**Hand-over after the visit: cordless tracked pool cleaner**

The customer supplies own-label pool equipment to a large pool manufacturer. They need a battery-powered tracked robot that cleans the floor, walls and waterline of pools up to 150 m² and 3 m deep. Volume is 30,000 a year. Their contract is renegotiated every year, so they want bought-in parts that a second supplier can deliver.

What it must do:
- Run 2 hours on a charge, with motors rated at 80 W in all. The system is 25.2 V and charges from their existing 29.4 V, 2 A charger.
- Filter 150 L/min and keep back dirt above 0.2 mm.
- Hold 4 L of debris, up to 40 N when wet. The owner empties it from above, without turning the robot over.
- Travel at 10 m/min or faster. Some pools have beach entries, where it can drive out of the water.
- Hold on a vertical wall under water, yet sink by itself.
- Sense obstacles ahead, and be set up by phone.

Limits:
- It fits a storage crate of 530 x 440 x 260 mm inside.
- No more than 10 kg dry.
- Owners pull it out by one handle while it is still full of water. That handle must take 200 N, and the water must run out by itself.
- IP68 for everything electrical, in chlorinated or salted water and full sun.
- No opening wider than 8 mm toward turning blades.
- A dealer must reach the battery and electronics without taking the running gear apart.

We are a plastics moulder with hand assembly. Our toolroom builds moulds with straight slides only, with no collapsing or unscrewing cores. The assembly line works with screwdrivers and simple presses, and has no welding.

## Design

## What the water asks for

Four load cases set the sizes.

- **Lifting out.** The handle's 200 N is 9 kg of robot and about 11 kg of trapped water.
- **On the beach.** Out of the water and drained, the tracks slip at about 88 N x 0.8 / 2 = 35 N each.
- **On the wall.** Only the pump's jet and the tracks' friction hold the robot, so it must weigh very little under water.
- **At 3 m.** The sealed parts see 0.3 bar from outside. The leak test puts 0.5 bar inside.

## Fitting pump, filter and battery under 260 mm

Water enters through a floor slot of 22 x 148 mm, passes the basket, flows round one sealed box and leaves upward. The basket stands behind the box. The pump motor stands in a dome of the box's cover.

| Choice | Taken | Alternative | Why it loses |
|---|---|---|---|
| Pump | ahead of the basket | above it | basket top at 189 + motor 78 = 267 mm, over the crate |
| Brush drive | from the track wheels | a third 15 W gearmotor | 50 + 3 x 15 = 95 W, over 80 W |
| Track wheel | on a fixed axle, driven by an offset pinion | on the motor shaft | 60 N of track pull x 59.5 mm = 3.6 N m on gearbox and seals |
| Dry space | one box | a pod for each motor | three more sealed leads |
| Lift | foam floats, 1.2 L | a taller box | 42 mm taller, which leaves under 10 mm below the pump duct for the water |

## Two motors for tracks and brushes

Each gearmotor gives 0.7 N m at 126 rpm. Its 12-tooth pinion drives a 55-tooth ring gear inside the front wheel, module 2, with 43 mm between centres. The wheel turns at 126 x 12/55 = 27.5 rpm. The middle of the track band runs 444 mm per turn, so the robot travels at 12.2 m/min.

At 90% efficiency the wheel gets 0.7 x 4.58 x 0.9 = 2.9 N m, or 41 N at the track. The beach case needs 35 N. The brushes take part of the difference, and the 6 N m peak is meant for short overloads.

A second pinion in each ring gear turns that side's brush at 126 rpm. The fin tips move at 0.66 m/s, three times the travel speed, so they scrub. The ring gear has to fit inside the front wheel's rim, and that wheel has a pitch radius of 70.6 mm. The idler carries no gear and is 43.0 mm.

Each track is moulded 0.9% short and stretched on, which replaces a tensioner. I expect about 30 N in each run. At 41 N of drive the slack run keeps 30 - 41/2 = 9.5 N. At the 6 N m peak, up to 85 N, it goes loose and the track can jump teeth, and TPU relaxes too. A shorter track, a sprung idler or a lower current limit has to be worked out. The two runs bend each 21 mm hollow axle with 60 N x 23.5 mm = 1.4 N m, only about 2 MPa. Stiffness matters more, so rings and spokes brace the frame plate round each axle.

## Moving 150 L/min with 50 W

At 0.03 bar the water takes 3,000 Pa x 0.0025 m³/s = 7.5 W. With 25% overall efficiency that is 30 W at the shaft. The motor gives 0.16 N m at 3,000 rpm, which is 50 W. The three-bladed impeller is 66 mm across, with 1 mm of clearance in its duct. Bars about 6 mm apart guard the duct's mouth. One stands before each of the three duct legs too: without it about 10 mm would be open between leg and pump dome, and with it under 7 mm. The grille's slots are also about 6 mm wide.

## Holding on to a wall

The grille leaves 54% of the duct open, or 1,960 mm². The jet pushes with 1,000 x 0.0025² / 0.00196 = 3.2 N. With its floats the robot should weigh about 0.25 kg under water, or 2.5 N, so the tracks need a friction coefficient of 0.8. That is high for wet tile. The pack's 3.5 Ah cells weigh about 14 x 3 = 42 g more than 2.6 Ah ones, so only one stainless trim weight lies under the floor, not two. It weighs 45 g under water and can come out after a tank test. That brings the coefficient down to about 0.6. But 40 N of wet dirt in 4 L adds 40 - 39.2 = 0.8 N, which takes it up to 0.9 and calls for a stronger jet or more foam.

## Keeping the box dry

A 29.4 V charger means seven cells in series. Running current is 2.5 A, so 2 hours take 5.0 Ah. Two strings of 2.6 Ah cells would hold 5.2 Ah, but last only 5.2 / 2.9 = 1.8 h if both drives run at their rated load throughout, and fall short with age. The pack therefore has dearer 3.5 Ah cells of the same size, 7.0 Ah in all. The pack lies low under a tray that carries the main board.

Twenty screws close the cover on a 3 mm silicone cord, squeezed by 20%. In the leak test the air pulls each screw with 0.05 MPa x 131 x 235 mm / 20 = 77 N on average. Two lip seals guard each of the three shafts. A relief valve opens at 0.7 bar, and a humidity sensor inside warns of water.

## Pieces, materials and moulds

At 30,000 a year nearly everything is moulded. Walls are drafted, undercuts are placed where straight slides reach them, and thread-forming screws go into plain cored holes. Wheels, gears, caps, covers and tracks serve both sides.

| Pieces | Material and process | Reason |
|---|---|---|
| Hull, frames, shell, lid, panel, grille, roller | ABS, injection moulded | tough, holds its size in water |
| Wheels, gears, sleeves, latch, bail | acetal, injection moulded | slides wet; nylon would swell in its bushes |
| Sealed box and cover | PP-GF30, injection moulded | stiff, takes up little water |
| Impeller; lid hinge arms | PA6-GF30; PBT-GF30, injection moulded | stiff thin sections |
| Tracks; brush fins | TPU; soft PVC, injection moulded | stretch and grip; wipe |
| Basket and its cover | PP moulded over 150 micron nylon mesh | no loose mesh frames |
| Visor, light lens | PC, injection moulded | tough; the lens also lets light through |
| Gasket, basket seal, drain flaps, socket cap | silicone, pressed | elastic in pool water |
| Floats | closed-cell foam, expanded in moulds | lift that cannot flood |
| Axle and flap rod; trim weight | stainless 316, sawn; stamped | corrosion |

The main bought parts are the motors, pack, lip seals, M12 connectors, ultrasonic sensor, Bluetooth module, button, charge socket and screws. The motors use standard 36 and 52 mm frames, but their 8 mm stainless shafts are made to order.

## Leads

Four leads leave the box through sealed connectors, for button, light, sensor and charging. They have 2, 3, 4 and 5 poles, so they cannot be swapped. Motor leads stay inside, and no lead crosses a moving joint.

## Building and opening it

1. Fit motors, pack, tray and board; close the box and test it; add impeller and duct.
2. Fit the keel float to the hull and lower in the box.
3. Add brushes, frames and tail roller. A tube on each frame centres the box on its pinion bush, and only then are the box's feet screwed down.
4. Add gears, wheels, tracks, covers and caps.
5. Add the remaining floats and the basket, then the finished top, the grille and the trim weight.

Nothing is welded, but the light is glued in and potted, and the battery's pads are glued on; our assembly line needs a station for that.

For service, four screws from below and two plugs free the top. The front floats and the plugs of sensor and charge socket come off, and the box's cover opens with the tracks in place.

## Check against the brief

| Target | Verdict |
|---|---|
| 530 x 440 x 260 mm | met: 477 x 395 x 233 over fins, covers and grille |
| 10 kg | not shown: 9 kg is a budget; the pieces' masses must be added up; to be weighed |
| 80 W | met: 50 + 2 x 15 |
| 2 h | to be tested: 7.0 / 2.5 = 2.8 h with a new pack; 7.0 / 2.9 = 2.4 h if both drives run at their rated load throughout (2.9 A); 5.6 / 2.5 = 2.2 h with a fifth worn off, but 5.6 / 2.9 = 1.9 h if such a pack also drives at rated load throughout, and must then be replaced sooner |
| 29.4 V charger | met: 7 x 4.2 V |
| 150 m² | to be tested: 0.264 m of brush x 12.2 m/min covers the floor in 47 min without overlaps; the walls come on top |
| 10 m/min | met: 12.2 |
| Beach entries | to be tested: 41 N against 35 N once drained, but more is needed with water still inside; so when the pump is dry and a drive draws more than its rated 0.6 A, the controller rests the tracks for 30 s; on the level, 11 L take 2 x 0.011 / (0.6 x 0.00168 x 1.7) = 13 s through the floor openings, and their flaps slow that; nose up on a slope, the tail keeps water and needs an opening of its own |
| 150 L/min | to be tested; estimate 165 to 180 |
| 0.2 mm dirt | met by the mesh, 150 micron; the basket's cover is held by outside tabs at both ends, as catches through the front wall would leave gaps of about 0.6 mm; its joint isn't shown to be tight; it is to be tried with 0.2 mm sand, and gets a seal if any passes |
| 4 L | missed slightly: 4.0 L gross, about 3.85 L after corners and inlet throat; basket rim, lid and the feet of its hinge arms, which lie just above that rim, must rise 8 mm; this adds 8 x 143 x 206 mm = 0.24 L and makes 4.09 L, to be measured; how shell, hull edge, pump duct and leads follow has still to be worked out |
| 40 N, emptied from above | lifts out by a folding bail; full load to be tested |
| Wall grip, sinking | to be tested, with the trim weight as adjustment; it must come out to reach 0.6, and for a full basket jet or lift must change first; at the waterline the nose loses its lift, and the grip left there has to be worked out |
| Handle, 200 N | to be tested; the handle lies behind all four shell screws, so an upward pull levers up to 200 x 212 / 101 = 420 N into the rear two, whose bosses must be worked out for twice that; the test goes to 400 N, as 200 N is the full robot at rest and a jerk can double it |
| Draining | to be tested; six floor openings, about 1,680 mm² in all |
| 8 mm openings | met: about 6 at grille and bars, under 7 between the bars and the pump's dome |
| IP68 at 3 m | to be tested on each box; air inside lifts the shaft seals' outward lips, so these need a test with suction |
| Chlorine, salt and full sun | to be tested, above all on the outer ABS and PC pieces, which need UV-stabilised grades, and on the acetal, which chlorine attacks; the 301 and 304 springs must change to 316 |
| Obstacle sensing, phone set-up | sensor fitted, to be tested; the main board carries a Bluetooth module, also to be tested, for set-up before the robot goes in, as water blocks radio |
| Service access | met: 4 shell, 20 cover, 6 board and 4 tray screws, none in the running gear |
| Second sources | partly met: the motor shafts are special; a second motor maker must be approved on the same shaft drawing |

Weak spots still open: wall grip has little margin, and none with a full basket. Track tension depends on the moulded length and cannot be adjusted. Some air stays under the inlet flap until the pump runs, so the robot must sink with it.

Open points:

- Release waits for the handle test, wall grip, track tension and tail drain, and for the higher basket, which the model that follows doesn't have yet.
- The second motor maker can follow before the first delivery.

design.py (build123d, millimetres) builds the pieces and their assembly, and ends with product, the parts list, where each made piece names the folder of its shop programs. Its other words: bodies: what moves as one, the first standing still; joins: how the copies of a body hold; joints: a tree, each at 0 in the pose drawn; after: joints that move first; holds_by: the pair that keeps a setting, or hand, or load; flexible: thin and springy; stops: copies that meet at the end of a range; couples: gears, screws, belts and cables; followers: pushed along until they touch; rolls: how it runs on the floor; springs: their two ends; cables: drawn only; order: each copy with the way it comes from, and how far; show: about six seconds of the product at work; comes_out: pulls right out; along: threaded on before the wire is fixed; in_place: wound, tied or threaded where it sits; carries: the load of its use; yearly: how many are made in a year; spec: the ratings, loads, sizes and flows of such a product; drives: what moves each axis. Part 1 of 4:

FILE: design.py
"""Cordless tracked pool cleaner: two track drives, a pump, two brushes and a 4 L basket. The front is +x."""

import math
from functools import cache

from build123d import *


SIDES = (-1, 1)  # right, left
X, Y, Z = Vector(1, 0, 0), Vector(0, 1, 0), Vector(0, 0, 1)
CUT, KEEP = Mode.SUBTRACT, Mode.INTERSECT
WALL = 3
PILOT = {2.9: 2.4, 3.5: 2.9, 4.2: 3.5}  # cored holes for thread-forming screws
CLEAR = {2.9: 3.3, 3.5: 4, 4.2: 4.8, 3: 3.4, 4: 4.5}
BOSS = {2.9: 6.4, 3.5: 7.6, 4.2: 9}

# Tracks and wheels. Their pieces have z outward from the middle of the track.
TRACK_Y, TRACK_W, BAND = 170, 44, 3
PITCH, TRACK_TEETH, WHEEL_TEETH, IDLER_TEETH = 9.65, 109, 46, 28
TOOTH_H, TOOTH_ROOT, TOOTH_TIP = 3, 5.4, 3.6
GUIDE = 3
# The track is of TPU, 90 Shore A, 30 MPa. It is drawn as moulded, short, so it cuts into wheels and fairings; stretched on to PITCH, each run pulls with 30 N
STRETCH = 0.009
LUGS, LUG_H, LUG_ROOT, LUG_TOP = 41, 3, 8.5, 4.5
WHEEL_R, IDLER_R = (n * PITCH / math.tau for n in (WHEEL_TEETH, IDLER_TEETH))  # at the middle of the band
RISE = WHEEL_R - IDLER_R
SLACK = TRACK_TEETH * PITCH - math.pi * (WHEEL_R + IDLER_R)
BASE = (SLACK + math.sqrt(SLACK**2 - 16 * RISE**2)) / 4  # between the axles, along the floor
SPAN, LEAN = math.hypot(BASE, RISE), math.degrees(math.atan2(RISE, BASE))
WHEEL_AT = (BASE / 2, WHEEL_R + BAND / 2 + LUG_H)
IDLER_AT = (-BASE / 2, IDLER_R + BAND / 2 + LUG_H)
WHEEL_IN, WHEEL_OUT, WEB = -21, 17, 3
AXLE_D, AXLE_END, SLEEVE_D, SLEEVE_END, FLANGE_D = 21, 8, 26, 12.3, 36
WINDOW_R, NOTCH_R, CAP_HOOK_W = 46, 50, 13
CAP_R, CAP_RIM, CAP_DISH, CAP_DISC_R, CAP_RIB_FROM = 59, 24.5, 20.7, 13, 24
FRAME_IN, FRAME_OUT, RUNNER_TOP = -26.5, -23.5, 18
FAIRING = BAND / 2 + TOOTH_H + 0.5  # the frame lies so far inside the middle of the band
COVER_INSIDE = FAIRING + 1  # the side cover likewise; it clears the teeth when the track draws the wheels together
COVER_EDGE, COVER_RIDGE, COVER_WALL = 22.5, 27.5, 2.4
COVER_HOOKS, COVER_HOOK_W, COVER_CATCH = (70, 240), 12, 7  # along the runners from the idler
COVER_BARB_Z = COVER_CATCH - 0.3  # the barbs of the seated cover lie past the windows' edge, so that they click in
COVER_GAP, COVER_PEG = 1.3, (78, 8)  # round the hub cap; the peg that keeps it, so far behind the axle and so thick
FRAME_SCREWS, SPIGOT_END = ((-88, 35), (-88, 74), (78, 35), (78, 98), (140, 56), (168, 111)), -17
FRAME_RIB, CROSS_RIBS, WHEEL_GAP, CROWN_TOP = 2.4, (-145, -215), 2, -8
CROWNS = ((WHEEL_AT, 51, (20, 60, 97, 210, 250, 285)), (IDLER_AT, 34, range(0, 360, 45)))  # ribs inside each wheel: axle, outer radius, spokes

# Final gears, module 2, 20 degrees, both shifted 0.4
MODULE, PINION_TEETH, RING_TEETH, SHIFT, BACKLASH = 2, 12, 55, 0.4, 0.3
RATIO, MESH = RING_TEETH / PINION_TEETH, MODULE * (RING_TEETH - PINION_TEETH) / 2
PINION_ANGLE, BRUSH_ANGLE = 155, -36
PINION_AT, BRUSH_AT = ((WHEEL_AT[0] + MESH * math.cos(math.radians(a)), WHEEL_AT[1] + MESH * math.sin(math.radians(a))) for a in (PINION_ANGLE, BRUSH_ANGLE))
GEAR_IN, GEAR_OUT, JOURNAL_D, BUSH_D, BUSH_Z = -20.7, -7, 15, 21, (-30.4, -21.4)
SPOUT_D, SPOUT_END = 26, -50.5  # the frame's tube that centres the sealed unit on the pinion's bush

# Brushes and tail roller
BRUSH_R, FINS, FIN_RINGS, FIN_RING_W = BRUSH_AT[1], 24, 3, 44  # the tips of the fins wipe the floor that the tracks stand on
FIN_T, FIN_VENT = (2, 1.7), (3.6, 10)  # at root and tip; the slots that flood the core, wide and long
CORE_R, CORE_FROM, CORE_FLANGE, SQUARE, SQUARE_DEEP = 27, 4.3, 2.7, 11, 14
BEAD = (1.6, 0.5)  # wide, high
CORE_L = CORE_FLANGE + FIN_RINGS * FIN_RING_W
BRUSH_PIN, SUPPORT_Z, SUPPORT_SCREW_Y, SUPPORT_HUB = (6, 40), 113, 15, 3.7
ROLLER_AT, ROLLER_R, ROLLER_AXLE_D = (-147, 46), 35, 8
ROLLER_PITCH, ROLLER_RIB_H, ROLLER_RIBS, ROLLER_FADE = 9.5, 1.8, 23, 3  # the grooves between its ribs die away over three pitches toward each smooth end
# Each side frame sweeps out of its plate in a fillet that runs on into the roller. The fillet's foot is an egg, long toward the tail: its radius, its reach backward, and its middle above the roller's axis
FLARE_L, FLARE_R, FLARE_REACH, FLARE_RISE, ROLLER_GAP = 18, 38.5, 56, 3, 0.6
FLARE = [(-0.1, 1), (0, 0.72), (0.14, 0.47), (0.31, 0.28), (0.52, 0.13), (0.75, 0.04), (1, 0)]  # how far along it, and how much of the foot is left
FLARE_END = FRAME_IN - FLARE_L
ROLLER_L = 2 * (TRACK_Y + FLARE_END - ROLLER_GAP)
ROLLER_HUB, ROLLER_SOCKET = 90, 10  # the length that runs on the axle, and the depth that holds each end of the axle
ROLLER_BORE, ROLLER_GUIDES = 32.4, (3, 6)  # its ends run 0.3 clear of three ribs on each frame, so high, which keep them in line with the fillets
ROLLER_VENTS, ROLLER_VENT = (8, 13, 22), (-140.5, 68.5)  # the roller floods through holes in its web (number, size, radius) and one in each frame

# Hull. Rows: z, rear x, front x, half width, rear corner, front corner.
FLOOR = 14
HULL = [(FLOOR, -141, 199, 138.6, 24, 46), (160, -169.6, 235.4, 142.3, 33, 50)]
HULL_LAP = 2.5  # the shell's edge stands on a ledge, and a lip stands so high inside it
BRUSH_ARCH, ROLLER_ARCH = 53, 39
FLUTE_PITCH, FLUTE_DEEP, FLUTE_END, FLUTE_FADE, FLANK_FLUTES, TAIL_FLUTES = 9.8, 1.2, 22, 70, 13, 36
INLET_X, INLET_W, INLET_LIP, INLET_TOP = (-61, -39), 74, 9, 30
DRAIN_X, DRAIN_Y, DRAIN_STUDS = 112, 60, (-20, 0, 20)
NOSE_PAD, NOSE_Z, SOCKET_Y, SONAR_D, SOCKET_D = 222, 133, 30, 16, 12
TETHER, STUD_D = 26, 4  # from the socket's cap to its stud
NOSE_HOLES = ((0, SONAR_D + 0.3), (SOCKET_Y, SOCKET_D + 0.3), (SOCKET_Y + TETHER, STUD_D))
SIDE_FLOAT, SIDE_FLOAT_Y, SIDE_FLOAT_Z, SIDE_PEGS = (74, 23, 120), 123, 60, (-58, -26)
KEEL, KEEL_Z, KEEL_H, KEEL_PEGS = [(118, 116), (24, 116), (24, 132), (146, 132)], 24, 34, ((40, 124), (132, 105))  # half its plan
# Trim weights lie in a pocket under the floor. One is usual; the tank test takes it out or adds one, 45 g under water each
TRIM, TRIM_CORNER, TRIM_X, TRIM_Z, TRIM_SCREW_Y, TRIMS = (32, 100, 2), 4, 25, FLOOR + 6, 35, 1

# The top. Its pieces are drawn on the shell's lower edge, which leans nose up.
DECK = Pos(0, 0, 146.5) * Rot(0, -1.5, 0)
BELT_Z, LEDGE, RIM_Z = 28, 55.5, 59
SKIRT = [(0, -171, 240, 146, 35, 54, 0), (14, -171.3, 232, 144.7, 32.5, 54, 0.4), (BELT_Z, -171.6, 222.5, 142, 30, 54, 1.4)]
UPPER = [(BELT_Z, -210.5, 222.5, 142, 66, 54), (38, -207, 214.7, 138.3, 64, 54), (47, -203.7, 206.8, 133, 62, 54), (LEDGE, -200.5, 198.5, 126.5, 60, 53)]
RIM = [UPPER[-1], (57.8, -199.5, 196, 124.4, 59.5, 52), (RIM_Z, -198, 193.5, 122, 59, 51)]
GRIP = [(BELT_Z - 3, -194.8, 100, 115, 54, 50), (RIM_Z + 1, -195.4, 100, 116.2, 54.5, 50)]  # the opening in the handle loop
TAIL = [(BELT_Z, -171.2, 190, 143, 30, 50), (RIM_Z + 1, -161.5, 190, 122.5, 56, 50)]  # the body's wall in that opening
GRIP_RIBS, GRIP_WALL_Z, LINER_WALL = (-54, -27, 0, 27, 54), BELT_Z + 3, 2
LINER_BARBS, LINER_BARB = (-27, 27), (12, 1.3)  # they catch under the handle's inner wall: y; wide and high
LINER_ROOM = 0.3  # between the barbs and that wall's lower edge when the liner is seated, so that they click in
LINER_CATCH = GRIP_WALL_Z - LINER_ROOM
GRIP_VENTS, VENT_W, VENT_Z, VENT_GAP = (-40.5, -13.5, 13.5, 40.5), 8, 46, 1.3  # behind the liner
SCOOP = [(7, -171.6, 50), (14, -166.6, 50.3), (RIM_Z - 4, -165.6, 51.2)]  # finger room in the body's wall under the handle: z, front x, half width
VISOR_Z, VISOR_X, VISOR_WALL, VISOR_SEAM, SEAM_GROOVE = (34.5, 52), (110, 96), 1.7, 23, (1.2, 0.4)
VISOR = [(VISOR_Z[0], -100, 209.5, 134.4, 40, 43), (VISOR_Z[1], -100, 199.6, 127.2, 40, 52), (RIM_Z + 2, -100, 199.1, 126.7, 40, 52)]  # floor of its recess, deepest at the nose
SILL_Z, SILL_SEAT, END_BEVEL = 31, 2.2, 3.5  # the sill is bevelled from the visor's seat down to this height; the bevel turns up each end, and runs out at the top
VISOR_HOOK, VISOR_CATCH, VISOR_HOOK_AT = (9, 1.3, 0.8), 25, (140, 30)  # wide, thick, barb; the height of the catch; x on the flanks and y on the nose
LIGHT_X, LIGHT_W = (191, 195), 68
LIGHT_TRAY, LIGHT_BOARD, LIGHT_BOARD_Z = (172, 41), (13, 110, 1.2), 45.5
LIGHT_BOARD_X, LIGHT_LEAD_Y, LEAD_D = LIGHT_TRAY[0] + 2.4 + LIGHT_BOARD[0] / 2, -24, 4
SHELL_SCREWS, SHELL_JOINT = ((-92, 117), (9, 117)), 32  # reached from below, through wells in the flat floor
TOP = (-153, 185, 115, 50, 48)  # outline of lid and panel
TOP_WALL, SEAM_X, SEAM_SLANT = 2.5, 39.3, 0.3
CROWN_ALONG = [(-162, 57.4), (-140, 62.4), (-112, 66.6), (-60, 70), (25, 71.5), (110, 71.5), (150, 69.2), (172, 65.2), (194, 58)]
CROWN_ACROSS = [(0, 73), (50, 72.3), (85, 70.8), (120, 68)]
SHOULDER = [(58.5, -156, 188, 117.6, 52, 50), (74, -139, 171, 80, 50, 48)]  # the facet round their edge
CHANNEL, CHANNEL_W = [(-125, 66), (-100, 67.6), (-55, 69), (25, 70.1), (110, 70.1), (150, 69.6)], 64  # the sunk band down the middle
MOUND = [(66, 17, 176, 69.5, 15), (78, 36, 117, 58.5, 10)]  # z, rear x, front x, half width, corner
MOUND_FOOT = (22.5, 148, 66, 14)
GRILLE_X, GRILLE_W, GRILLE_TOP, SLATS, SLAT_PITCH, SLAT_W = (37.5, 115.5), 57, (81.6, 84), 11, 10, 4.4
BASIN_Z, GRILLE_SCREWS, GRILLE_FOOT = 70.5, ((52, 45), (101, 45)), 2  # sunk between the slats
VANES, VANE_H = 5, 18  # under the middle slats
BUTTON_X, BUTTON_Z, BUTTON_D, BUTTON_HEAD = 134.5, 72, 12, (13.6, 4, 3)  # its head: across, high, edge radius
BUTTON_SCOOP = [(BUTTON_Z, 126.5, 31, 7), (74, 123, 34, 8), (79, 119.5, 37, 9)]  # the scoop in the mound's ramp that it sits in: z, rear x, half width, corner
AIR_VENTS, AIR_VENT = (-43, 43), (6, 72)  # notches under the grille that let the air out from under lid and panel: y; wide and sill
PANEL_SCREWS, DECK_VENT = ((47, 72), (160, 55)), (165, 76)
HINGE, HINGE_Y, HINGE_PIN, ARM_W, ARM_R, ARM_SCREWS, LID_OPEN = (62, 57.6), 87, (4, 32), 18, 31, (-3, 19), 100
ARM_T, ARM_LEAN = 4.4, LID_OPEN - 90  # its bar lies level under two ribs of the panel when the lid is open
LATCH_X, LATCH_Z, LATCH_W = (-162, -137.5), (60.4, 66), (36, 31)
LATCH_AT, LATCH_PIN, LATCH_OPEN, CATCH = (-149, 53), (3, 24), 12, (-150.4, 38.5)
STRIKE_SCREWS = [(-140, s * 21) for s in SIDES]
LATCH_SPRING_X, LATCH_SPRING_Z, LATCH_SPRING = -140.5, (49.5, 62.5), (4.4, 0.5, 16)  # outside, wire, free length
LATCH_REST = (-158.5, 20)  # two tongues of the lid that the shut latch lies on
# Two plungers lift the freed lid with 9 N, twice what a finger needs to hold the latch open
PLUNGERS, PLUNGER_D, PLUNGER_Z, POP, LID_SPRING = [(-141.5, s * 31) for s in SIDES], 7.2, (44.6, LEDGE + 0.8), 6, (4.4, 0.5, 22)

# The sealed unit
BOX_X, BOX_W, BOX_Z, BOX_WALL, BOX_STEP, BOX_CORNER = (35, 161), 115, (27, 126), 3.5, 117, 9
BOX_FLANGE, GASKET_OUT, CORD, GROOVE = 13.5, 2.5, 3, (3.8, 2.4)
BOX_TOP = BOX_Z[1] + BOX_WALL
BOX_SCREW_PITCH = 25  # along the long sides
BOX_SCREWS = [(x, y) for x in (BOX_X[0] - 9, BOX_X[1] + 9) for y in range(-75, 76, BOX_SCREW_PITCH)] + [(x, s * (BOX_W + 9)) for x in (38, 98, 158) for s in SIDES]
BOX_FEET, FOOT_PLAY = [(x, s * 100) for x in (52, 96) for s in SIDES], 1.4  # the feet are screwed down where the side frames put them
# The motors are made to order on standard 36 and 52 mm frames: four face screws, a 12 mm pilot, and a stainless 8 mm shaft with a flat and an M4 end hole
MOTOR_Y, MOTOR_D, MOTOR_L, MOTOR_PCD, MOTOR_SHAFT, MOTOR_PAD = 110.5, 36, 96, 28, 26.5, 4.3
SHAFT_D, SHAFT_FLAT, SHAFT_GRIP, PILOT_D = 8, 3, 11, 12
SEAL_D, SEAL_H, WASHERS, WASHER_H = 16, 5, {3: (3.6, 7.5), 4: (4.9, 8.6)}, 1
SEALS, SEAL_BOSS = 2, SEAL_D + 4.3  # on each shaft, packed with grease between them
PUMP_X, PUMP_Z, PUMP_D, PUMP_L, PUMP_PCD, PUMP_SHAFT = 74, 168, 52, 78, 36, 28
IMPELLER_R, BLADES, DUCT_R, DUCT_Z, DUCT_FOOT, DUCT_LEG_R = 33, 3, 34, 181, 140, 47
GUARD_BARS, GUARD_T, GUARD_H = 30, 2.2, 18  # round the duct's mouth, 6 apart
PACK, PACK_X, PACK_PLAY, PACK_PAD, PAD_Y = (68, 132, 39), 76, 0.5, (48, 10, 4), 52
PACK_Z = BOX_Z[0] + BOX_WALL
TRAY_Z, TRAY_FOOT, TRAY_WALL = PACK_Z + PACK[2] + 0.7 * PACK_PAD[2], 42, 2.5
TRAY_SCREWS = [(x, s * 78) for x in (52, 100) for s in SIDES]
BOARD, BOARD_X, BOARD_Z = (66, 180, 1.6), 76.5, 82
BOARD_HOLES = [(x, s * y) for x, y in ((-28.5, 30), (28.5, 35), (0, 85.5)) for s in SIDES]
RADIO, RADIO_AT = (10, 16, 2.2), (13, -82)  # the Bluetooth module; its antenna lies at the board's edge, clear of pack and motors
# Sockets on the main board, with their keyed plugs: series, poles and place
SOCKET_PITCH, SOCKET_H, SOCKET_W = {"PH": 2, "XH": 2.5, "VH": 3.96}, {"PH": 8, "XH": 9.8, "VH": 16.5}, {"PH": 4.5, "XH": 5.75, "VH": 8.5}
SOCKETS = {"battery": ("VH", 3, -22, 72), "pump": ("VH", 2, -22, -72), "right motor": ("XH", 6, 28, -73), "left motor": ("XH", 6, 28, 73), "button": ("XH", 2, 28, -50),
           "light": ("XH", 3, 28, -22), "probe": ("PH", 2, 28, 0), "sonar": ("XH", 4, 28, 22), "charge": ("XH", 5, 28, 50)}
# Sealed connectors in the cover, with room for fingers. Each has its own number of poles, and its plug passes the holes and nuts of button, sensor and charge socket
PORT_X, PORT_Y, PORT_D, PORT_Z, PLUG_D = 106, {"button": -92, "light": -54, "sonar": 54, "charge": 92}, 12, (-8, 26), 10
PROBE_X, VALVE_Y = 142, -26
BRACE_X, BRACE_T, BRACE_H = (PUMP_X + PUMP_D / 2, BOX_X[1]), 2.6, 26  # two ribs beside the probe brace the pump's dome against the cover's front edge
# Flooded, the robot weighs about 0.25 kg under water: enough to sink with air still in it, and less than the jet's 3 to 4 N, which hold it on a wall. Its lift acts 4 above its weight, so it sinks upright
FLOAT, FLOAT_H, FLOAT_PEGS, COVER_RIB_H = [(130, 42), (196, 42), (196, 126), (130, 126)], 56, ((144, 58), (144, 96)), 6

# The basket, in rows of z, rear x, front x, half width, rear corner and front corner
BASKET = [(26, -97, 15, 100, 20, 8), (187, -129, 17.8, 105, 34, 8)]
BASKET_WALL, MESH_T, MESH_ROWS, MESH_LAP = 2, 0.5, ((62, 113), (119, 168)), 3
DRAIN_ROW = (32, 56)  # in the front and rear walls the mesh runs down to the floor, so the lifted basket drains
MOUTH = [(BASKET[0][0], 9.5), (31, 6.4), (38, 6.1)]  # z, and how far its wall lies outside the inlet
SEAL_LIP, LIP_T = [(27, 4.6), (36, 6.9)], 1.2  # likewise, free: the mouth bends it in, and may rise 5 before it lets go
BASKET_TOP = BASKET[1][0] + 2.4
HANDLE_X, HANDLE_TOP, THROAT_TOP = -53, BASKET_TOP + 15, 50
# Two outside tabs at each end hold the cover and leave the basket's wall whole; a thumb frees each with about 6 N
SPINE_Y, SPINE_T, SPINE_H, COVER_LIP = 44, 2.4, 6, 8
TAB_ENDS = ((1, -1, SPINE_Y), (2, 1, 82))  # rear and front: the wall's place in a row of the basket, the way out, and y; the front tabs rise beside the top panel's foot
TAB_GAP, TAB_W, TAB_T, TAB_CATCH, TAB_END, TAB_BARB = 2.2, 24, 1.8, 171.5, 155, 1.6
BAIL_T, BAIL_R, BAIL_HUB, BAIL_PIN = 8, 36, 7, (4, 10)
BAIL_Z, BAIL_Y = BASKET_TOP + SPINE_H + BAIL_T / 2, SPINE_Y + SPINE_T / 2 + 0.3
FLAP_AT, FLAP_W, FLAP_T, FLAP_ROD_D, FLAP_OPEN, FLAP_TAIL = (-68, 54.6), 97.5, 2, 3, 70, 10
CLIP = (9.7, 1.3)  # push-on clips on the flap's rod
COIL_R, COIL_WIRE, COIL_TURNS, COIL_PITCH, COIL_LEG = 2.35, 0.5, 7.75, 0.7, 14


# Drafted features

def slope(degrees):
    return math.tan(math.radians(degrees))


def polar(r, degrees, z=0):
    return Vector(r * math.cos(math.radians(degrees)), r * math.sin(math.radians(degrees)), z)


def pin(d, at, length, axis=Z, draft=1):
    """A round boss or hole, d across at its root, that narrows along the axis."""
    base = Plane(origin=at, z_dir=axis)
    return Solid.make_cone(d / 2, d / 2 - length * slope(draft), length, base) if draft else Solid.make_cylinder(d / 2, length, base)


def pilot(screw, at, depth, axis):
    """The cored hole for a thread-forming screw."""
    return pin(PILOT[screw], at, depth, axis, 0.55)


def plan(z, x0, x1, y0, y1, r=0, r_front=None):
    """A rectangle at height z; its corners at x0 have radius r, those at x1 r_front."""
    if not r:
        return Wire.make_polygon([(x0, y0, z), (x1, y0, z), (x1, y1, z), (x0, y1, z)])
    q = r_front or r
    corners = [(Vector(x1 - q, y0 + q, z), q), (Vector(x1 - q, y1 - q, z), q), (Vector(x0 + r, y1 - r, z), r), (Vector(x0 + r, y0 + r, z), r)]
    arcs = [[c + polar(a, 90 * k + t) for t in (-90, -45, 0)] for k, (c, a) in enumerate(corners)]
    return Wire([e for a, b in zip(arcs, arcs[1:] + arcs[:1]) for e in (Edge.make_three_point_arc(*a), Edge.make_line(a[2], b[0]))])


def pad(x, y, z, r=0, draft=1):
    """A rib, pad or pocket over the ranges x and y that narrows from z[0] to z[1]."""
    (x0, x1), (y0, y1), d = sorted(x), sorted(y), abs(z[1] - z[0]) * slope(draft)
    return Solid.make_loft([plan(z[0], x0, x1, y0, y1, r), plan(z[1], x0 + d, x1 - d, y0 + d, y1 - d, r and max(r - d, 0.5))], True)


def drawn_both_ways(points, z0, z1, draft=0.6):
    """An anticlockwise polygon on z = 0, drawn out to z0 and z1 with draft."""
    inward = [Z.cross(b - a).normalized() for a, b in zip(points, points[1:] + points[:1])]
    mitres = [(m + n) / (1 + m.dot(n)) for m, n in zip(inward[-1:] + inward, inward)]
    rings = [[p + Z * z + m * abs(z) * slope(draft) for p, m in zip(points, mitres)] for z in (z0, 0, z1)]
    walls = [[a[k - 1], a[k], b[k], b[k - 1]] for a, b in zip(rings, rings[1:]) for k in range(len(points))]
    return Solid(Shell([Face(Wire.make_polygon(corners)) for corners in (rings[0][::-1], *walls, rings[2])]))


def about(middle, half):
    return middle - half, middle + half


def grown(span, by):
    return span[0] - by, span[1] + by


def across(points, half, y=0):
    """A side profile of (x, z) points, drawn out across the robot."""
    return Solid.extrude(Face(Wire.make_polygon([(x, y - half, z) for x, z in points])), Y * 2 * half)


def outline(z, x0, x1, w, rear, front, flare=0):
    """The body's plan at height z: bowed ends, full corners and straight flanks, whose rear half flares."""
    def end(x, way, half, corner, bow):
        start = Vector(x + way * bow, half - corner, z)
        knee = Vector(start.X + way * 2 * bow * corner / start.Y, half, z)
        return Vector(x - way * bow, 0, z), start, knee, knee + X * way * corner
    (a, b, c, d), (h, g, f, e), m = end(x0, 1, w + flare, rear, 4), end(x1, -1, w, front, 7), Vector(0, w, z)
    o = lambda p: Vector(p.X, -p.Y, z)
    runs = [(o(b), a, b), (b, c, d), (d, m), (m, e), (e, f, g), (g, h, o(g)), (o(g), o(f), o(e)), (o(e), o(m)), (o(m), o(d)), (o(d), o(c), o(b))]
    return Wire([Edge.make_bezier(*run) if len(run) > 2 else Edge.make_line(*run) for run in runs])


def inset(row, d, nose=1):
    z, x0, x1, w, rear, front, *flare = row
    return (z, x0 + d, x1 - d * nose, w - d, rear - d * 0.7, front - d * 0.7, *flare)


def row_at(rows, z):
    a, b = rows[0], rows[-1]
    return tuple(u + (v - u) * (z - a[0]) / (b[0] - a[0]) for u, v in zip(a, b))


def skin(rows, d=0, nose=1, ruled=False):
    """The solid through rows of the body's plan, d inside them."""
    return Solid.make_loft([outline(*inset(row, d, nose)) for row in rows], ruled or len(rows) == 2)


def mirrored(points):
    return [(x, s * y, *rest) for x, y, *rest in points for s in SIDES]


def on_deck(x, y, z):
    return (DECK * Pos(x, y, z)).position


def on_side(side, at, y=TRACK_Y, turn=0):
    """The place of a piece whose z points outward; turn is anticlockwise as seen from the right."""
    return Location(Plane(origin=(at[0], side * y, at[1]), x_dir=X, z_dir=Y * side)) * Rot(0, 0, -side * turn)


# Tracks, wheels and gears

def wedge(z, idler_r, wheel_r):
    """The outline round both axles, with the drive wheel at the origin and the idler on -x."""
    a, idler = 90 + math.degrees(math.asin((wheel_r - idler_r) / SPAN)), Vector(-SPAN, 0, 0)
    big, small = [polar(wheel_r, t, z) for t in (-a, 0, a)], [idler + polar(idler_r, t, z) for t in (a, 180, -a)]
    return Wire([Edge.make_three_point_arc(*big), Edge.make_line(big[2], small[0]), Edge.make_three_point_arc(*small), Edge.make_line(small[2], big[0])])


def loop(z, inside):
    return wedge(z, IDLER_R - inside, WHEEL_R - inside)


def along_track(s):
    """The place s along the middle of the band, from under the drive wheel; its x points out of the loop."""
    wrap = math.radians(180 + 2 * LEAN)
    marks = [WHEEL_R * wrap, WHEEL_R * wrap + BASE, WHEEL_R * wrap + BASE + IDLER_R * (math.tau - wrap)]
    if s < marks[0]:
        return Rot(0, 0, math.degrees(s / WHEEL_R) - 90 - LEAN) * Pos(WHEEL_R, 0)
    if s < marks[1]:
        return Rot(0, 0, 90 + LEAN) * Pos(WHEEL_R, s - marks[0])
    if s < marks[2]:
        return Pos(-SPAN, 0) * Rot(0, 0, 90 + LEAN + math.degrees((s - marks[1]) / IDLER_R)) * Pos(IDLER_R, 0)
    return Pos(-SPAN, 0) * Rot(0, 0, -90 - LEAN) * Pos(IDLER_R, s - marks[2])


def runner(side):
    """Origin beside the idler on the frame's edge, x along that edge, y out of it on side 1."""
    return Pos(-SPAN, 0) * Rot(0, 0, side * LEAN) * Pos(0, side * (IDLER_R - FAIRING))


def gear(z, teeth, root, tip, thinner):
    """An involute outline with a tooth on +x."""
    pitch_r, angle = MODULE * teeth / 2, math.radians(20)
    base, involute = pitch_r * math.cos(angle), lambda a: math.tan(a) - a
    thick = MODULE * (math.pi / 2 + 2 * SHIFT * math.tan(angle)) - thinner
    half = lambda r: math.degrees(thick / 2 / pitch_r + involute(angle) - involute(math.acos(min(base / r, 1))))
    low = max(root, base)
    radii, step, edges = (low, 0.55 * low + 0.45 * tip, tip), 360 / teeth, []
    for k in range(teeth):
        up, down = ([polar(r, k * step + way * half(r), z) for r in radii[::-way]] for way in (-1, 1))
        gap = [polar(root, k * step + half(low), z), polar(root, (k + 1) * step - half(low), z)]
        floor = [down[2], *gap, polar(low, (k + 1) * step - half(low), z)] if root < base else gap
        edges += [Edge.make_three_point_arc(*up), Edge.make_line(up[2], down[0]), Edge.make_three_point_arc(*down), *map(Edge.make_line, floor, floor[1:])]
    return Wire(edges)


def cogs(teeth, pitch_r):
    """The outline of the toothed rim that the track lies on, with a groove on +x."""
    tip, root = pitch_r - BAND / 2, pitch_r - BAND / 2 - TOOTH_H - 0.2
    wide, narrow = (math.degrees((w / 2 + 0.35) / r) for w, r in ((TOOTH_ROOT, tip), (TOOTH_TIP, root)))
    return [polar(r, 360 * k / teeth + a) for k in range(teeth) for r, a in ((tip, -wide), (root, -narrow), (root, narrow), (tip, wide))]


def make_track():
    inner, outer, half = -BAND / 2, BAND / 2, TRACK_W / 2
    with BuildPart() as track:
        extrude(Face(loop(-half, -outer), [loop(-half, outer)]), amount=TRACK_W, dir=Z)
        tooth = Face(Wire.make_polygon([(0, -TOOTH_ROOT / 2), (0, TOOTH_ROOT / 2), (inner, TOOTH_ROOT / 2), (inner - TOOTH_H, TOOTH_TIP / 2), (inner - TOOTH_H, -TOOTH_TIP / 2), (inner, -TOOTH_ROOT / 2)]))
        extrude(Face(loop(-GUIDE / 2, 0), [loop(-GUIDE / 2, outer + TOOTH_H - 0.4)]), amount=GUIDE, dir=Z)  # the guide rib
        row = Solid.extrude(Pos(0, 0, -half) * tooth, Z * TRACK_W)
        add([along_track(k * PITCH) * row for k in range(TRACK_TEETH)])
        lug = Rot(0, 90, 0) * Solid.make_loft([plan(outer - 0.5, 0.2 - half, half - 0.2, *about(0, LUG_ROOT / 2 + 0.3)), plan(outer + LUG_H, 2.5 - half, half - 2.5, *about(0, LUG_TOP / 2))], True)
        add([along_track(k * TRACK_TEETH * PITCH / LUGS) * lug for k in range(LUGS)])
        scale(by=1 / (1 + STRETCH), about=along_track(TRACK_TEETH * PITCH - BASE / 2).position)
    return track.part


def guide_groove(pitch_r):
    root = pitch_r - BAND / 2 - TOOTH_H + 0.1
    return (root, -GUIDE / 2 - 0.4), (pitch_r, -GUIDE / 2 - 1), (pitch_r, GUIDE / 2 + 1), (root, GUIDE / 2 + 0.4)


def wheel_blank(teeth, pitch_r):
    """Toothed rim with a groove for the track's guide rib, web and hub."""
    rim_r = pitch_r - BAND / 2 - TOOTH_H - 2.4
    with BuildPart() as wheel:
        add(drawn_both_ways(cogs(teeth, pitch_r), WHEEL_IN, WHEEL_OUT))
        add([pin(2 * rim_r, (0, 0, z), abs(z), Z * (-1 if z > 0 else 1), 0.6) for z in (WHEEL_IN, WHEEL_OUT)], mode=CUT)
        with BuildSketch(Plane.XZ):
            Polygon(*guide_groove(pitch_r), align=None)
        revolve(axis=Axis.Z, mode=CUT)
        Cylinder(rim_r + 1, WEB)
        add([pin(SLEEVE_D + 6.4, (0, 0, 0), -WHEEL_IN, -Z, 0.6), pin(SLEEVE_D + 6, (0, 0, 0), SLEEVE_END - 0.3, Z, 0.6)])
    return wheel.part


def wheel_bore():
    return [pin(SLEEVE_D + 0.4, (0, 0, WHEEL_IN), 40, Z, 0.55), pin(SLEEVE_D + 1.6, (0, 0, WHEEL_IN), 0.8, Z, 45)]


def make_drive_wheel():
    """Four spokes, and the ring gear on its inner side"""
    pitch_r = MODULE * RING_TEETH / 2
    tip, root, less = pitch_r - 1.1, pitch_r + 3.2, -WHEEL_IN * slope(0.6)
    with BuildPart() as ring:
        add(pin(2 * root + 4.4, (0, 0, 0), -WHEEL_IN, -Z, 0.6))
        add(Solid.make_loft([gear(0, RING_TEETH, tip, root, 0), gear(WHEEL_IN, RING_TEETH, tip + less, root + less, -2 * less)], True), mode=CUT)
    with BuildPart() as wheel:
        add(wheel_blank(WHEEL_TEETH, WHEEL_R))
        add(ring.part)
        with BuildSketch() as windows:
            Circle(WINDOW_R)
            Circle(FLANGE_D / 2 + 4, mode=CUT)
            with PolarLocations(0, 2, 45, 180):
                Rectangle(2 * WHEEL_R, 18, mode=CUT)
            fillet(windows.vertices(), 4)
            with PolarLocations(NOTCH_R - 5, 4):
                Rectangle(10, CAP_HOOK_W + 0.6)
        extrude(amount=WEB, both=True, mode=CUT)
        with PolarLocations(0, 4, 45):
            add(pad((SLEEVE_D / 2 + 1, WHEEL_R - 5.4), about(0, 1.1), (0, 9)))
        add(wheel_bore(), mode=CUT)
    return wheel.part


def make_idler():
    with BuildPart() as idler:
        add(wheel_blank(IDLER_TEETH, IDLER_R))
        with PolarLocations(0, 7, 180 / IDLER_TEETH):
            add(pad((SLEEVE_D / 2 + 1, IDLER_R - 5.4), about(0, 1.1), (0, 9)))
        add(wheel_bore(), mode=CUT)
    return idler.part


def make_wheel_sleeve():
    with BuildPart() as sleeve:
        add(pin(FLANGE_D, (0, 0, FRAME_OUT), WHEEL_IN - 0.3 - FRAME_OUT))
        add(pin(SLEEVE_D, (0, 0, FRAME_OUT), SLEEVE_END - FRAME_OUT, Z, 0.55))
        chamfer(sleeve.edges().group_by(Axis.Z)[-1], 0.5)
        add([pin(AXLE_D + 0.3, (0, 0, FRAME_OUT), 40, Z, 0.55), pin(AXLE_D + 1.4, (0, 0, FRAME_OUT), 0.8, Z, 45)], mode=CUT)
    return sleeve.part


def make_retainer():
    hole, spigot, top = CLEAR[4.2] / 2, AXLE_D / 2 - 0.5, SLEEVE_END + 2.5
    with BuildPart() as retainer:
        with BuildSketch(Plane.XZ):
            Polygon((hole, AXLE_END), (spigot - 0.6, AXLE_END), (spigot - 0.1, AXLE_END + 0.6), (spigot, SLEEVE_END), (FLANGE_D / 2, SLEEVE_END), (FLANGE_D / 2 - 0.03, top),
                    (spigot - 2, top), (spigot - 2.5, AXLE_END + WALL), (hole, AXLE_END + WALL), align=None)
        revolve(axis=Axis.Z)
    return retainer.part


def shaft_end(tip, play=0, draft=0):
    """The end of a motor shaft with its flat, or the socket for it."""
    return pin(SHAFT_D + play, (0, 0, tip), SHAFT_GRIP, -Z, -draft) - pad((SHAFT_FLAT + play / 2, SHAFT_D), about(0, SHAFT_D), (tip, tip - SHAFT_GRIP), draft=draft)


def pinion_blank(end):
    """Twelve teeth on a hollow journal that runs inward to z = end."""
    pitch_r, less = MODULE * PINION_TEETH / 2, (GEAR_OUT - GEAR_IN) * slope(0.6)
    root, tip = pitch_r - 1.7, pitch_r + 2.6
    with BuildPart() as pinion:
        add(Solid.make_loft([gear(GEAR_IN, PINION_TEETH, root, tip, BACKLASH / 2), gear(GEAR_OUT, PINION_TEETH, root - less, tip - less, BACKLASH / 2 + 2 * less)], True))
        add(pin(JOURNAL_D, (0, 0, GEAR_IN), GEAR_IN - end, -Z, 0.55))
        chamfer(pinion.edges().group_by(Axis.Z)[0], 0.5)
        add(pin(15, (0, 0, GEAR_OUT), GEAR_OUT - GEAR_IN - WALL, -Z), mode=CUT)
    return pinion.part


SHAFT_TIP = MOTOR_Y + MOTOR_SHAFT - TRACK_Y
CORE_END = CORE_FROM + CORE_L - TRACK_Y


def make_drive_pinion():
    with BuildPart() as pinion:
        add(pinion_blank(SHAFT_TIP - SHAFT_GRIP))
        add([shaft_end(SHAFT_TIP, 0.02, 0.55), pin(SHAFT_D + 1.2, (0, 0, SHAFT_TIP - SHAFT_GRIP), 0.8, Z, 45)], mode=CUT)
        add([pin(CLEAR[4], (0, 0, SHAFT_TIP), WALL, Z, 0), pin(9.2, (0, 0, SHAFT_TIP + WALL), 20, Z, -0.6)], mode=CUT)
    return pinion.part


def make_brush_gear():
    seat = CORE_END - SQUARE_DEEP
    with BuildPart() as pinion:
        add(pinion_blank(CORE_END))
        add(pad(about(0, SQUARE / 2), about(0, SQUARE / 2), (CORE_END, seat), 2.5, 0.6))
        add([pin(CLEAR[3.5], (0, 0, seat), WALL, Z, 0), pin(7.4, (0, 0, seat + WALL), 34, Z, -0.6)], mode=CUT)
    return pinion.part


def on_frame(at, z):
    return at[0] - WHEEL_AT[0], at[1] - WHEEL_AT[1], z


def hoop(at, r, top):
    """A round rib on the frame, with r as its inner radius."""
    return pin(2 * (r + FRAME_RIB), at, top - FRAME_OUT, Z, 0.6) - pin(2 * r, at, top - FRAME_OUT, Z, -0.6)


def flare_ring(z, share, d=0):
    """A section of the fillet between plate and roller, d inside it; share is 1 at its foot and 0 at the roller."""
    middle = Plane(Vector(on_frame(ROLLER_AT, z)) + Y * FLARE_RISE * share)
    r, reach = (ROLLER_R + (foot - ROLLER_R) * share + (z - FLARE_END) * slope(1) - d for foot in (FLARE_R, FLARE_REACH))
    return Wire([Edge.make_circle(r, middle, -90, 90), Edge.make_ellipse(reach, r, middle, 90, 270)])


def flare_hollow(wall):
    """Inside the fillet, which is cored from the track's side"""
    return Solid.make_loft([flare_ring(z, share, wall) for z, share in ((FRAME_OUT, 0.6), (FRAME_IN - 2, 0.42), (FRAME_IN - 8, 0.16), (FLARE_END + wall, 0.02))], True)


@cache
def make_right_frame():
    """The plate behind the right track: its fillet to the tail roller, axles, pinion bushes and the runners that the track slides on."""
    lean, axles, pinions = Rot(0, 0, LEAN), (WHEEL_AT, IDLER_AT), (PINION_AT, BRUSH_AT)
    rims = [(on_frame(at, FRAME_OUT), r - BAND / 2 + WHEEL_GAP) for at, r in zip(axles, (WHEEL_R, IDLER_R))]
    hoop_x = lambda z: IDLER_AT[0] + math.sqrt((rims[1][1] + 1.5) ** 2 - (z - IDLER_AT[1]) ** 2)
    stays = lambda to, draft: [Pos(on_frame((0, z), 0)) * pad((hoop_x(z), x - 6.5), about(0, FRAME_RIB / 2), (FRAME_OUT, to), draft=draft) for x, z in FRAME_SCREWS[:2]]
    with BuildPart() as bridge:  # runners and cross ribs, which end in a wall round each wheel
        add([hoop(at, r, RUNNER_TOP - 6) for at, r in rims])
        add(lean * Solid.extrude(Face(loop(FRAME_OUT, FAIRING + 1.5)), Z * TRACK_W), mode=KEEP)
        add([lean * runner(s) * pad((0, BASE), (-s * 0.1, -s * 2.9), (FRAME_OUT, RUNNER_TOP), draft=0.6) for s in SIDES])
        add([lean * pad(about(x, FRAME_RIB / 2), about(0, WHEEL_R + x * RISE / SPAN - FAIRING - 1.2), (FRAME_OUT, -2), draft=0.6) for x in CROSS_RIBS])
        add([pin(2 * r + 0.4, at, TRACK_W, Z, -0.6) for at, r in rims], mode=CUT)
    with BuildPart() as crowns:  # they stiffen the plate round the axles
        for at, r, spokes in CROWNS:
            centre, inner = on_frame(at, FRAME_OUT), FLANGE_D / 2 + 0.6
            add([hoop(centre, inner, CROWN_TOP), hoop(centre, r - FRAME_RIB, CROWN_TOP)])
            add([Pos(centre) * Rot(0, 0, a) * pad((inner + 1, r - 1), about(0, FRAME_RIB / 2), (0, CROWN_TOP - FRAME_OUT), draft=0.6) for a in spokes])
        add([pin(MODULE * (PINION_TEETH + 4), on_frame(at, FRAME_OUT), 20, Z, -0.6) for at in pinions] + [pin(11, on_frame(at, FRAME_OUT), 20, Z, -0.6) for at in FRAME_SCREWS], mode=CUT)
    with BuildPart() as pockets:  # the idler's axle and ribs reach down into the fillet
        (centre, rim_r), (_, crown_r, spokes), deep = rims[1], CROWNS[1], FRAME_OUT - FLARE_END
        add(flare_hollow(WALL))
        add([pin(2 * (r + FRAME_RIB), centre, deep, -Z, -0.6) - pin(2 * r, centre, deep, -Z, 0.6) for r in (FLANGE_D / 2 + 0.6, crown_r - FRAME_RIB, rim_r)], mode=CUT)
        add([Pos(centre) * Rot(0, 0, a) * pad((0, crown_r - 1), about(0, FRAME_RIB / 2), (0, -deep), draft=-0.6) for a in spokes], mode=CUT)
        add([pin(AXLE_D, centre, deep, -Z, -0.55), *stays(FLARE_END, -0.6)], mode=CUT)
    with BuildPart() as frame:
        add(lean * Solid.make_loft([loop(FRAME_IN, FAIRING + 3), loop(FRAME_OUT - 1, FAIRING), loop(FRAME_OUT, FAIRING)], True))
        add(Solid.make_loft([flare_ring(FRAME_IN - FLARE_L * along, share) for along, share in FLARE]))
        add([pocket for pocket in pockets.solids() if pocket.volume > 50], mode=CUT)  # smaller ones would need slivers of steel
        add([bridge.part, crowns.part])
        # windows for the side cover's hooks and the socket for its peg
        add([lean * runner(s) * pad(about(x, COVER_HOOK_W / 2 + 0.5), (s, -s * 4), (COVER_CATCH - 5, COVER_CATCH), draft=0) for s in SIDES for x in COVER_HOOKS], mode=CUT)
        peg, d = lean * Pos(-COVER_PEG[0], 0, RUNNER_TOP - 1), COVER_PEG[1]
        add(peg * pin(d + 3.6, (0, 0, 0), RUNNER_TOP - 1 - FRAME_OUT, -Z, -0.6))
        add([peg * pin(d, (0, 0, 0), RUNNER_TOP - FRAME_IN, -Z, 0.55), peg * pin(d + 1.4, (0, 0, 0), 0.8, -Z, 45)], mode=CUT)
        # hollow axles with a screw boss inside
        add([pin(AXLE_D, on_frame(at, FRAME_OUT), AXLE_END - FRAME_OUT, Z, 0.55) for at in axles])
        bores = [pin(AXLE_D - 5, on_frame(at, z), AXLE_END - WALL - z, Z, 0.55) for at, z in zip(axles, (FRAME_IN, FLARE_END))]
        add([bores[0], bores[1] & pin(2 * ROLLER_R - 4, on_frame(ROLLER_AT, FLARE_END), AXLE_END - FLARE_END, Z, 0.55)], mode=CUT)
        add([pin(BOSS[4.2], on_frame(at, AXLE_END), 16, -Z) for at in axles])
        add([pilot(4.2, on_frame(at, AXLE_END), 14.5, -Z) for at in axles], mode=CUT)
        # bushes for both pinions, the tube that slips over the motor's seal boss, and the socket for the roller axle
        add([pin(BUSH_D, on_frame(at, FRAME_OUT), abs(z - FRAME_OUT), Z * (1 if z > FRAME_OUT else -1)) for at in pinions for z in BUSH_Z])
        mouth = on_frame(PINION_AT, SPOUT_END)
        add(pin(SPOUT_D, on_frame(PINION_AT, FRAME_IN), FRAME_IN - SPOUT_END, -Z, 0.6))
        add([pin(SEAL_BOSS + 0.05, mouth, FRAME_IN - 1.5 - SPOUT_END, Z, 0.55), pin(SEAL_BOSS + 2, mouth, 1.2, Z, 45)], mode=CUT)
        add([pin(JOURNAL_D + more, on_frame(at, BUSH_Z[1]), deep, -Z, draft) for at in pinions for more, deep, draft in ((0.45, 12, 0.55), (1.4, 0.7, 45))], mode=CUT)
        socket = on_frame(ROLLER_AT, FLARE_END)
        add(pin(14, socket, ROLLER_SOCKET, -Z))
        with Locations(socket), PolarLocations(0, ROLLER_GUIDES[0]):
            add(pad((5.5, ROLLER_BORE - 0.3), about(0, FRAME_RIB / 2), (0, -ROLLER_GUIDES[1]), draft=2))
        add([pin(ROLLER_AXLE_D + 0.2, socket, ROLLER_SOCKET, -Z, -0.55), pin(ROLLER_AXLE_D + 1.4, on_frame(ROLLER_AT, FLARE_END - ROLLER_SOCKET), 0.8, Z, 45)], mode=CUT)
        # two ribs lead the idler's pull to the screws, and a hole floods the roller
        add(stays(CROWN_TOP, 0.6))
        add(pin(6, on_frame(ROLLER_VENT, FLARE_END + WALL), WALL, -Z, -1), mode=CUT)
        # cups over the hull's spigots
        add([pin(15, on_frame(at, FRAME_OUT), SPIGOT_END + WALL - FRAME_OUT) for at in FRAME_SCREWS])
        add([hole for at in FRAME_SCREWS for hole in (pin(BOSS[4.2] + 0.2, on_frame(at, FRAME_IN), SPIGOT_END - FRAME_IN), pin(BOSS[4.2] + 1.6, on_frame(at, FRAME_IN), 1, Z, 45),
                                                      pin(CLEAR[4.2], on_frame(at, SPIGOT_END), WALL, Z, 0))], mode=CUT)
    return frame.part


def make_left_frame():
    with BuildPart() as frame:
        add(mirror(make_right_frame(), Plane.XZ, mode=Mode.PRIVATE))
    return frame.part


def hook(width, root, catch, tip, thick=2, barb=0.9, ramp=0):
    """A snap arm that hangs from z = root, with its front on x = 0 and a barb toward +x whose face lies at z = catch.
    With a ramp, that face slopes 45 degrees from an edge so far from the arm, and a firm pull frees it."""
    lean, low, high = (root - tip) * slope(0.6), catch - bool(ramp) * (barb - ramp), catch + ramp
    arm = pad((-thick, lean), about(0, width / 2 + lean), (root, tip), draft=0.6)
    return arm + across([(-0.5, tip), (0, tip), (barb, low - 0.6), (barb, low), (0, high), (-0.5, high)], width / 2 - 0.5)

def make_side_cover():
    """Two facets that meet in a ridge, and end in a cone round the idler."""
    ridge, hole = lambda z: wedge(z, 0.4, 0.4 + 0.3), CAP_R + COVER_GAP
    with BuildPart() as room:
        add(Solid.make_loft([loop(RUNNER_TOP - 1, COVER_INSIDE + 2.2), loop(COVER_EDGE - COVER_WALL + 0.2, COVER_INSIDE + 2.4), ridge(COVER_RIDGE - COVER_WALL)], True))
        add([pin(2 * hole + 8.4, (0, 0, RUNNER_TOP - 2), 6.5, Z, -1), pin(2 * hole + 8, (0, 0, COVER_EDGE - 0.8), 8, Z, -45)], mode=CUT)
    with BuildPart() as cover:
        add(Solid.make_loft([loop(RUNNER_TOP, COVER_INSIDE), loop(COVER_EDGE - 0.8, COVER_INSIDE + 0.1), loop(COVER_EDGE, COVER_INSIDE + 1), ridge(COVER_RIDGE)], True))
        add(room.part, mode=CUT)
        add([pin(2 * hole, (0, 0, RUNNER_TOP), 12, Z, -1), pin(2 * hole, (0, 0, COVER_EDGE - 0.8), 8, Z, -40)], mode=CUT)
        arm = hook(COVER_HOOK_W - 0.6, COVER_EDGE - 1, COVER_BARB_Z, COVER_BARB_Z - 4.5, barb=1.1)  # a blade frees it through the runner's window, under the track
        root = pad((-1, 1.6), about(0, COVER_HOOK_W / 2 - 0.8), (COVER_EDGE - 1, RUNNER_TOP))
        add([runner(s) * Pos(x, -s * 3) * Rot(0, 0, s * 90) * (arm + root) for s in SIDES for x in COVER_HOOKS])
        peg, tip = Pos(-COVER_PEG[0], 0, RUNNER_TOP - 7), COVER_PEG[1] - 0.3  # centres the cover on the hub cap
        add(peg * (pin(tip, (0, 0, 0), COVER_RIDGE - RUNNER_TOP + 5.5, Z, -0.55) - pin(tip - 2.4, (0, 0, 0), 20, Z, 0.55)))
    return cover.part


def pry_notch():
    """In the hub cap's skirt, under its rim, for a blade"""
    return Rot(0, 0, 45) * pad((CAP_R - 3, CAP_R + 3), about(0, 6), (CAP_DISH - 3, CAP_DISH), draft=3)


def make_hub_cap():
    """A dished cap with a rim, a spun centre and three grooved ribs."""
    under, rib_y = CAP_DISH - 2.2, 5.2
    with BuildPart() as cap:
        with BuildSketch(Plane.XZ):
            with BuildLine():
                Polyline((CAP_R - 10, CAP_DISH), (CAP_DISC_R + 0.8, CAP_DISH + 0.6), (CAP_DISC_R, CAP_DISH + 1.4), (CAP_DISC_R - 0.8, CAP_DISH + 0.9), (0, CAP_DISH + 1.8),
                         (0, under + 0.8), (CAP_R - 8.2, under), (CAP_R - 3.2, CAP_RIM - 3), (CAP_R - 2, CAP_RIM - 3), (CAP_R - 1.9, under), (CAP_R, under), (CAP_R - 0.1, CAP_RIM - 1),
                         (CAP_R - 1, CAP_RIM), (CAP_R - 4, CAP_RIM))
                ThreePointArc((CAP_R - 4, CAP_RIM), (CAP_R - 6.6, CAP_DISH + 1.3), (CAP_R - 10, CAP_DISH))
            make_face()
        revolve(axis=Axis.Z)
        with PolarLocations(0, 3):
            add(pad((CAP_RIB_FROM - 0.5, CAP_R + 6), about(0, rib_y + 0.5), (CAP_DISH - 0.5, CAP_RIM - 0.3), rib_y, 28) & pin(2 * CAP_R - 7, (0, 0, 0), 30, Z, 0))
            add(pad((CAP_RIB_FROM + 4, CAP_R - 5), about(0, 1.7), (CAP_RIM, CAP_RIM - 2.4), 1.4, 12), mode=CUT)
        with PolarLocations(0, 4):  # hooks that catch behind the wheel's web and let go at about 50 N, and posts that stand on it
            add(Pos(NOTCH_R - 0.25, 0) * hook(CAP_HOOK_W, under + 0.8, -WEB / 2, -WEB / 2 - 3.5, 2.5, 1, 0.25))
            add([pad((WINDOW_R - 2, WINDOW_R + 3), about(s * 10.5, 1), (under + 0.8, WEB / 2), draft=0.6) for s in SIDES])
        add(pry_notch(), mode=CUT)
    return cap.part


# Brushes and rollers

def make_fin_ring():
    root = CORE_R + 3
    foot, tip = (math.degrees(t / 2 / r) for t, r in zip(FIN_T, (root, BRUSH_R)))
    fins = [polar(r, 360 * (k + 0.5) / FINS + a) for k in range(FINS) for r, a in ((root, -foot), (BRUSH_R, -tip), (BRUSH_R, tip), (root, foot))]
    half = FIN_RING_W / 2
    with BuildPart() as sleeve:
        add(drawn_both_ways(fins, -half, half))
        with BuildSketch(Plane.XZ):  # the bore, with a bead that snaps into the core
            bore = [(CORE_R + 0.3, half), (CORE_R + 0.05, BEAD[0] / 2), (CORE_R - BEAD[1], BEAD[0] / 2 - 0.3)]
            Polygon((0, half), *bore, *[(r, -z) for r, z in bore[::-1]], (0, -half), align=None)
        revolve(axis=Axis.Z, mode=CUT)
        add([pad((k * (CORE_R - 3), k * (CORE_R + 1)), about(0, 1.5), (0, s * half), draft=0.6) for k in SIDES for s in SIDES])  # keys
        with PolarLocations(0, FINS // 2, 360 / FINS):
            add([pad((CORE_R - 2, root + 1), about(0, FIN_VENT[0] / 2), (s * half, s * (half - FIN_VENT[1]))) for s in SIDES], mode=CUT)
    return sleeve.part


def make_brush_core():
    """A ribbed spool with a pin bore at its inner end and a square socket at its outer end"""
    def rib(y, z):
        return [Rot(0, 90, 0) * pad([-v for v in z], y, (0, s * (CORE_R + 4)), draft=0.6) for s in SIDES]
    socket = CORE_L - SQUARE_DEEP - 0.3
    with BuildPart() as core:
        discs = [CORE_FLANGE + FIN_RING_W * (k + 1) / 2 for k in range(2 * FIN_RINGS - 1)] + [CORE_L - 2]
        seats = discs[:-1:2]
        add([half for z in discs for half in rib(about(0, CORE_R + 4), about(z, 2.2 if z in seats else 1.4))])
        add(pad(about(0, 1.4), about(0, CORE_R - 1), (1, CORE_L - 2), draft=0))
        Cylinder(CORE_R, 3 * CORE_L, mode=KEEP)
        add([pin(3 * CORE_R, (0, 0, z - BEAD[0] / 2), BEAD[0], Z, 0) - pin(2 * (CORE_R - BEAD[1] - 0.1), (0, 0, 0), CORE_L, Z, 0) for z in seats], mode=CUT)
        add([Rot(0, 90, 0) * pad((5, -CORE_L - 5), about(0, 1.7), (s * (CORE_R - 3.3), s * (CORE_R + 1)), draft=-1) for s in SIDES], mode=CUT)
        add(pin(2 * CORE_R + 6, (0, 0, 0), CORE_FLANGE, Z, 0) & Solid.fuse(*rib(about(0, CORE_R + 6), (0, CORE_FLANGE))))
        add([pin(BRUSH_PIN[0] + 6, (0, 0, 0), 20, Z, 0), pin(19, (0, 0, CORE_L), SQUARE_DEEP + WALL, -Z, 0), pin(BOSS[3.5], (0, 0, socket), 13, -Z, 0)])
        add([pin(BRUSH_PIN[0] + 0.42, (0, 0, 0), 17, Z, 0.55), pin(BRUSH_PIN[0] + 1.5, (0, 0, 0), 0.8, Z, 45), pilot(3.5, (0, 0, socket), 10.5, -Z)], mode=CUT)
        add(pad(about(0, SQUARE / 2 + 0.12), about(0, SQUARE / 2 + 0.12), (CORE_L, socket), 2.5, 0.6), mode=CUT)
    return core.part


def make_brush_support():
    """Hangs through the hull between the brushes; origin on their axis"""
    high = SUPPORT_Z - BRUSH_AT[1]
    with BuildPart() as support:
        for s in SIDES:
            add([Rot(0, 90, 0) * pad([-v for v in z], y, (0, s * wide)) for y, z, wide in ((about(0, 1.9), (0, high + 1), 10), (about(0, SUPPORT_SCREW_Y + 6), (high, high + WALL), 11))])
        add(pin(BRUSH_PIN[0] + 7, (0, -SUPPORT_HUB, 0), 2 * SUPPORT_HUB, Y, 0))
        add(pin(BRUSH_PIN[0] + 0.15, (0, -10, 0), 20, Y, 0), mode=CUT)  # the pin slips in, and the two cores keep it
        add([pin(BRUSH_PIN[0] + 1.2, (0, s * SUPPORT_HUB, 0), 0.7, Y * -s, 45) for s in SIDES], mode=CUT)
        add([pin(CLEAR[3.5], (0, s * SUPPORT_SCREW_Y, high - 1), 5, Z, 0) for s in SIDES], mode=CUT)
    return support.part


def make_tail_roller():
    """One drum from frame to frame: ring ribs in the middle, and smooth ends that carry on the frames' fillets."""
    half, root, hub, reach = ROLLER_L / 2, ROLLER_R - ROLLER_RIB_H, ROLLER_AXLE_D / 2, ROLLER_HUB / 2
    deep = lambda k: ROLLER_RIB_H * min((min(k, ROLLER_RIBS - k) + 1) / (ROLLER_FADE + 1), 1)
    with BuildPart() as roller:
        with BuildSketch(Plane.XZ):
            grooves = [(ROLLER_R - down * deep(k), (k - ROLLER_RIBS / 2) * ROLLER_PITCH + way * ROLLER_PITCH * (0.25 + 0.13 * (1 - down)) * math.sqrt(deep(k) / ROLLER_RIB_H))
                       for k in range(ROLLER_RIBS + 1) for way, down in ((-1, 0), (-1, 1), (1, 1), (1, 0))]
            inside = [(ROLLER_BORE, half), (root - 1.6, half - ROLLER_FADE * ROLLER_PITCH), (root - 2.6, WALL / 2), (hub + 3.2, WALL / 2), (hub + 2.6, reach), (hub + 1.1, reach), (hub + 0.6, reach - 0.6)]
            Polygon((ROLLER_R, -half), *grooves, (ROLLER_R, half), *inside, (hub + 0.15, 0), *[(r, -z) for r, z in inside[::-1]], align=None)
        revolve(axis=Axis.Z)
        with PolarLocations(ROLLER_VENTS[2], ROLLER_VENTS[0]):
            Cylinder(ROLLER_VENTS[1] / 2, WALL, mode=CUT)
    return roller.part


ROLLER_AXLE_L = 2 * (TRACK_Y + FLARE_END) - 1
CLIP_Y = round(row_at(BASKET, FLAP_AT[1] + CLIP[0] / 2)[3] + 0.1, 1)
FLAP_ROD_L = 2 * round(CLIP_Y + 3)


def rod(d, length):
    with BuildPart() as bar:
        Cylinder(d / 2, length)
    return bar.part


def make_roller_axle():
    return rod(ROLLER_AXLE_D, ROLLER_AXLE_L)


# Hull

def arch(at, r, way):
    """The room for a brush or roller, open below and toward the end of the robot."""
    x, z = at
    return pin(2 * r, (x, -200, z), 400, Y, 0) + across([(x - way * r * math.cos(0.07), z + r * math.sin(0.07)), (x - way * (r + (z + 5) * 0.07), -5), (x + way * 90, -5), (x + way * 90, z + r * 0.6), (x, z + r * 0.6)], 200)


def nose_recess(more=0):
    """Leaves an upright face under the nose for the obstacle sensor and the charge socket."""
    return Pos(NOSE_PAD, 0, NOSE_Z) * Rot(0, 2, 0) * pad((-more, 40), about(0, 64 + more), (-45, 15 + more), 6 + more, 1)


def on_nose(y):
    """On that face, z outward."""
    return Pos(NOSE_PAD, 0, NOSE_Z) * Rot(0, 2, 0) * Pos(45 * slope(1), y, 0) * Rot(0, 91, 0)
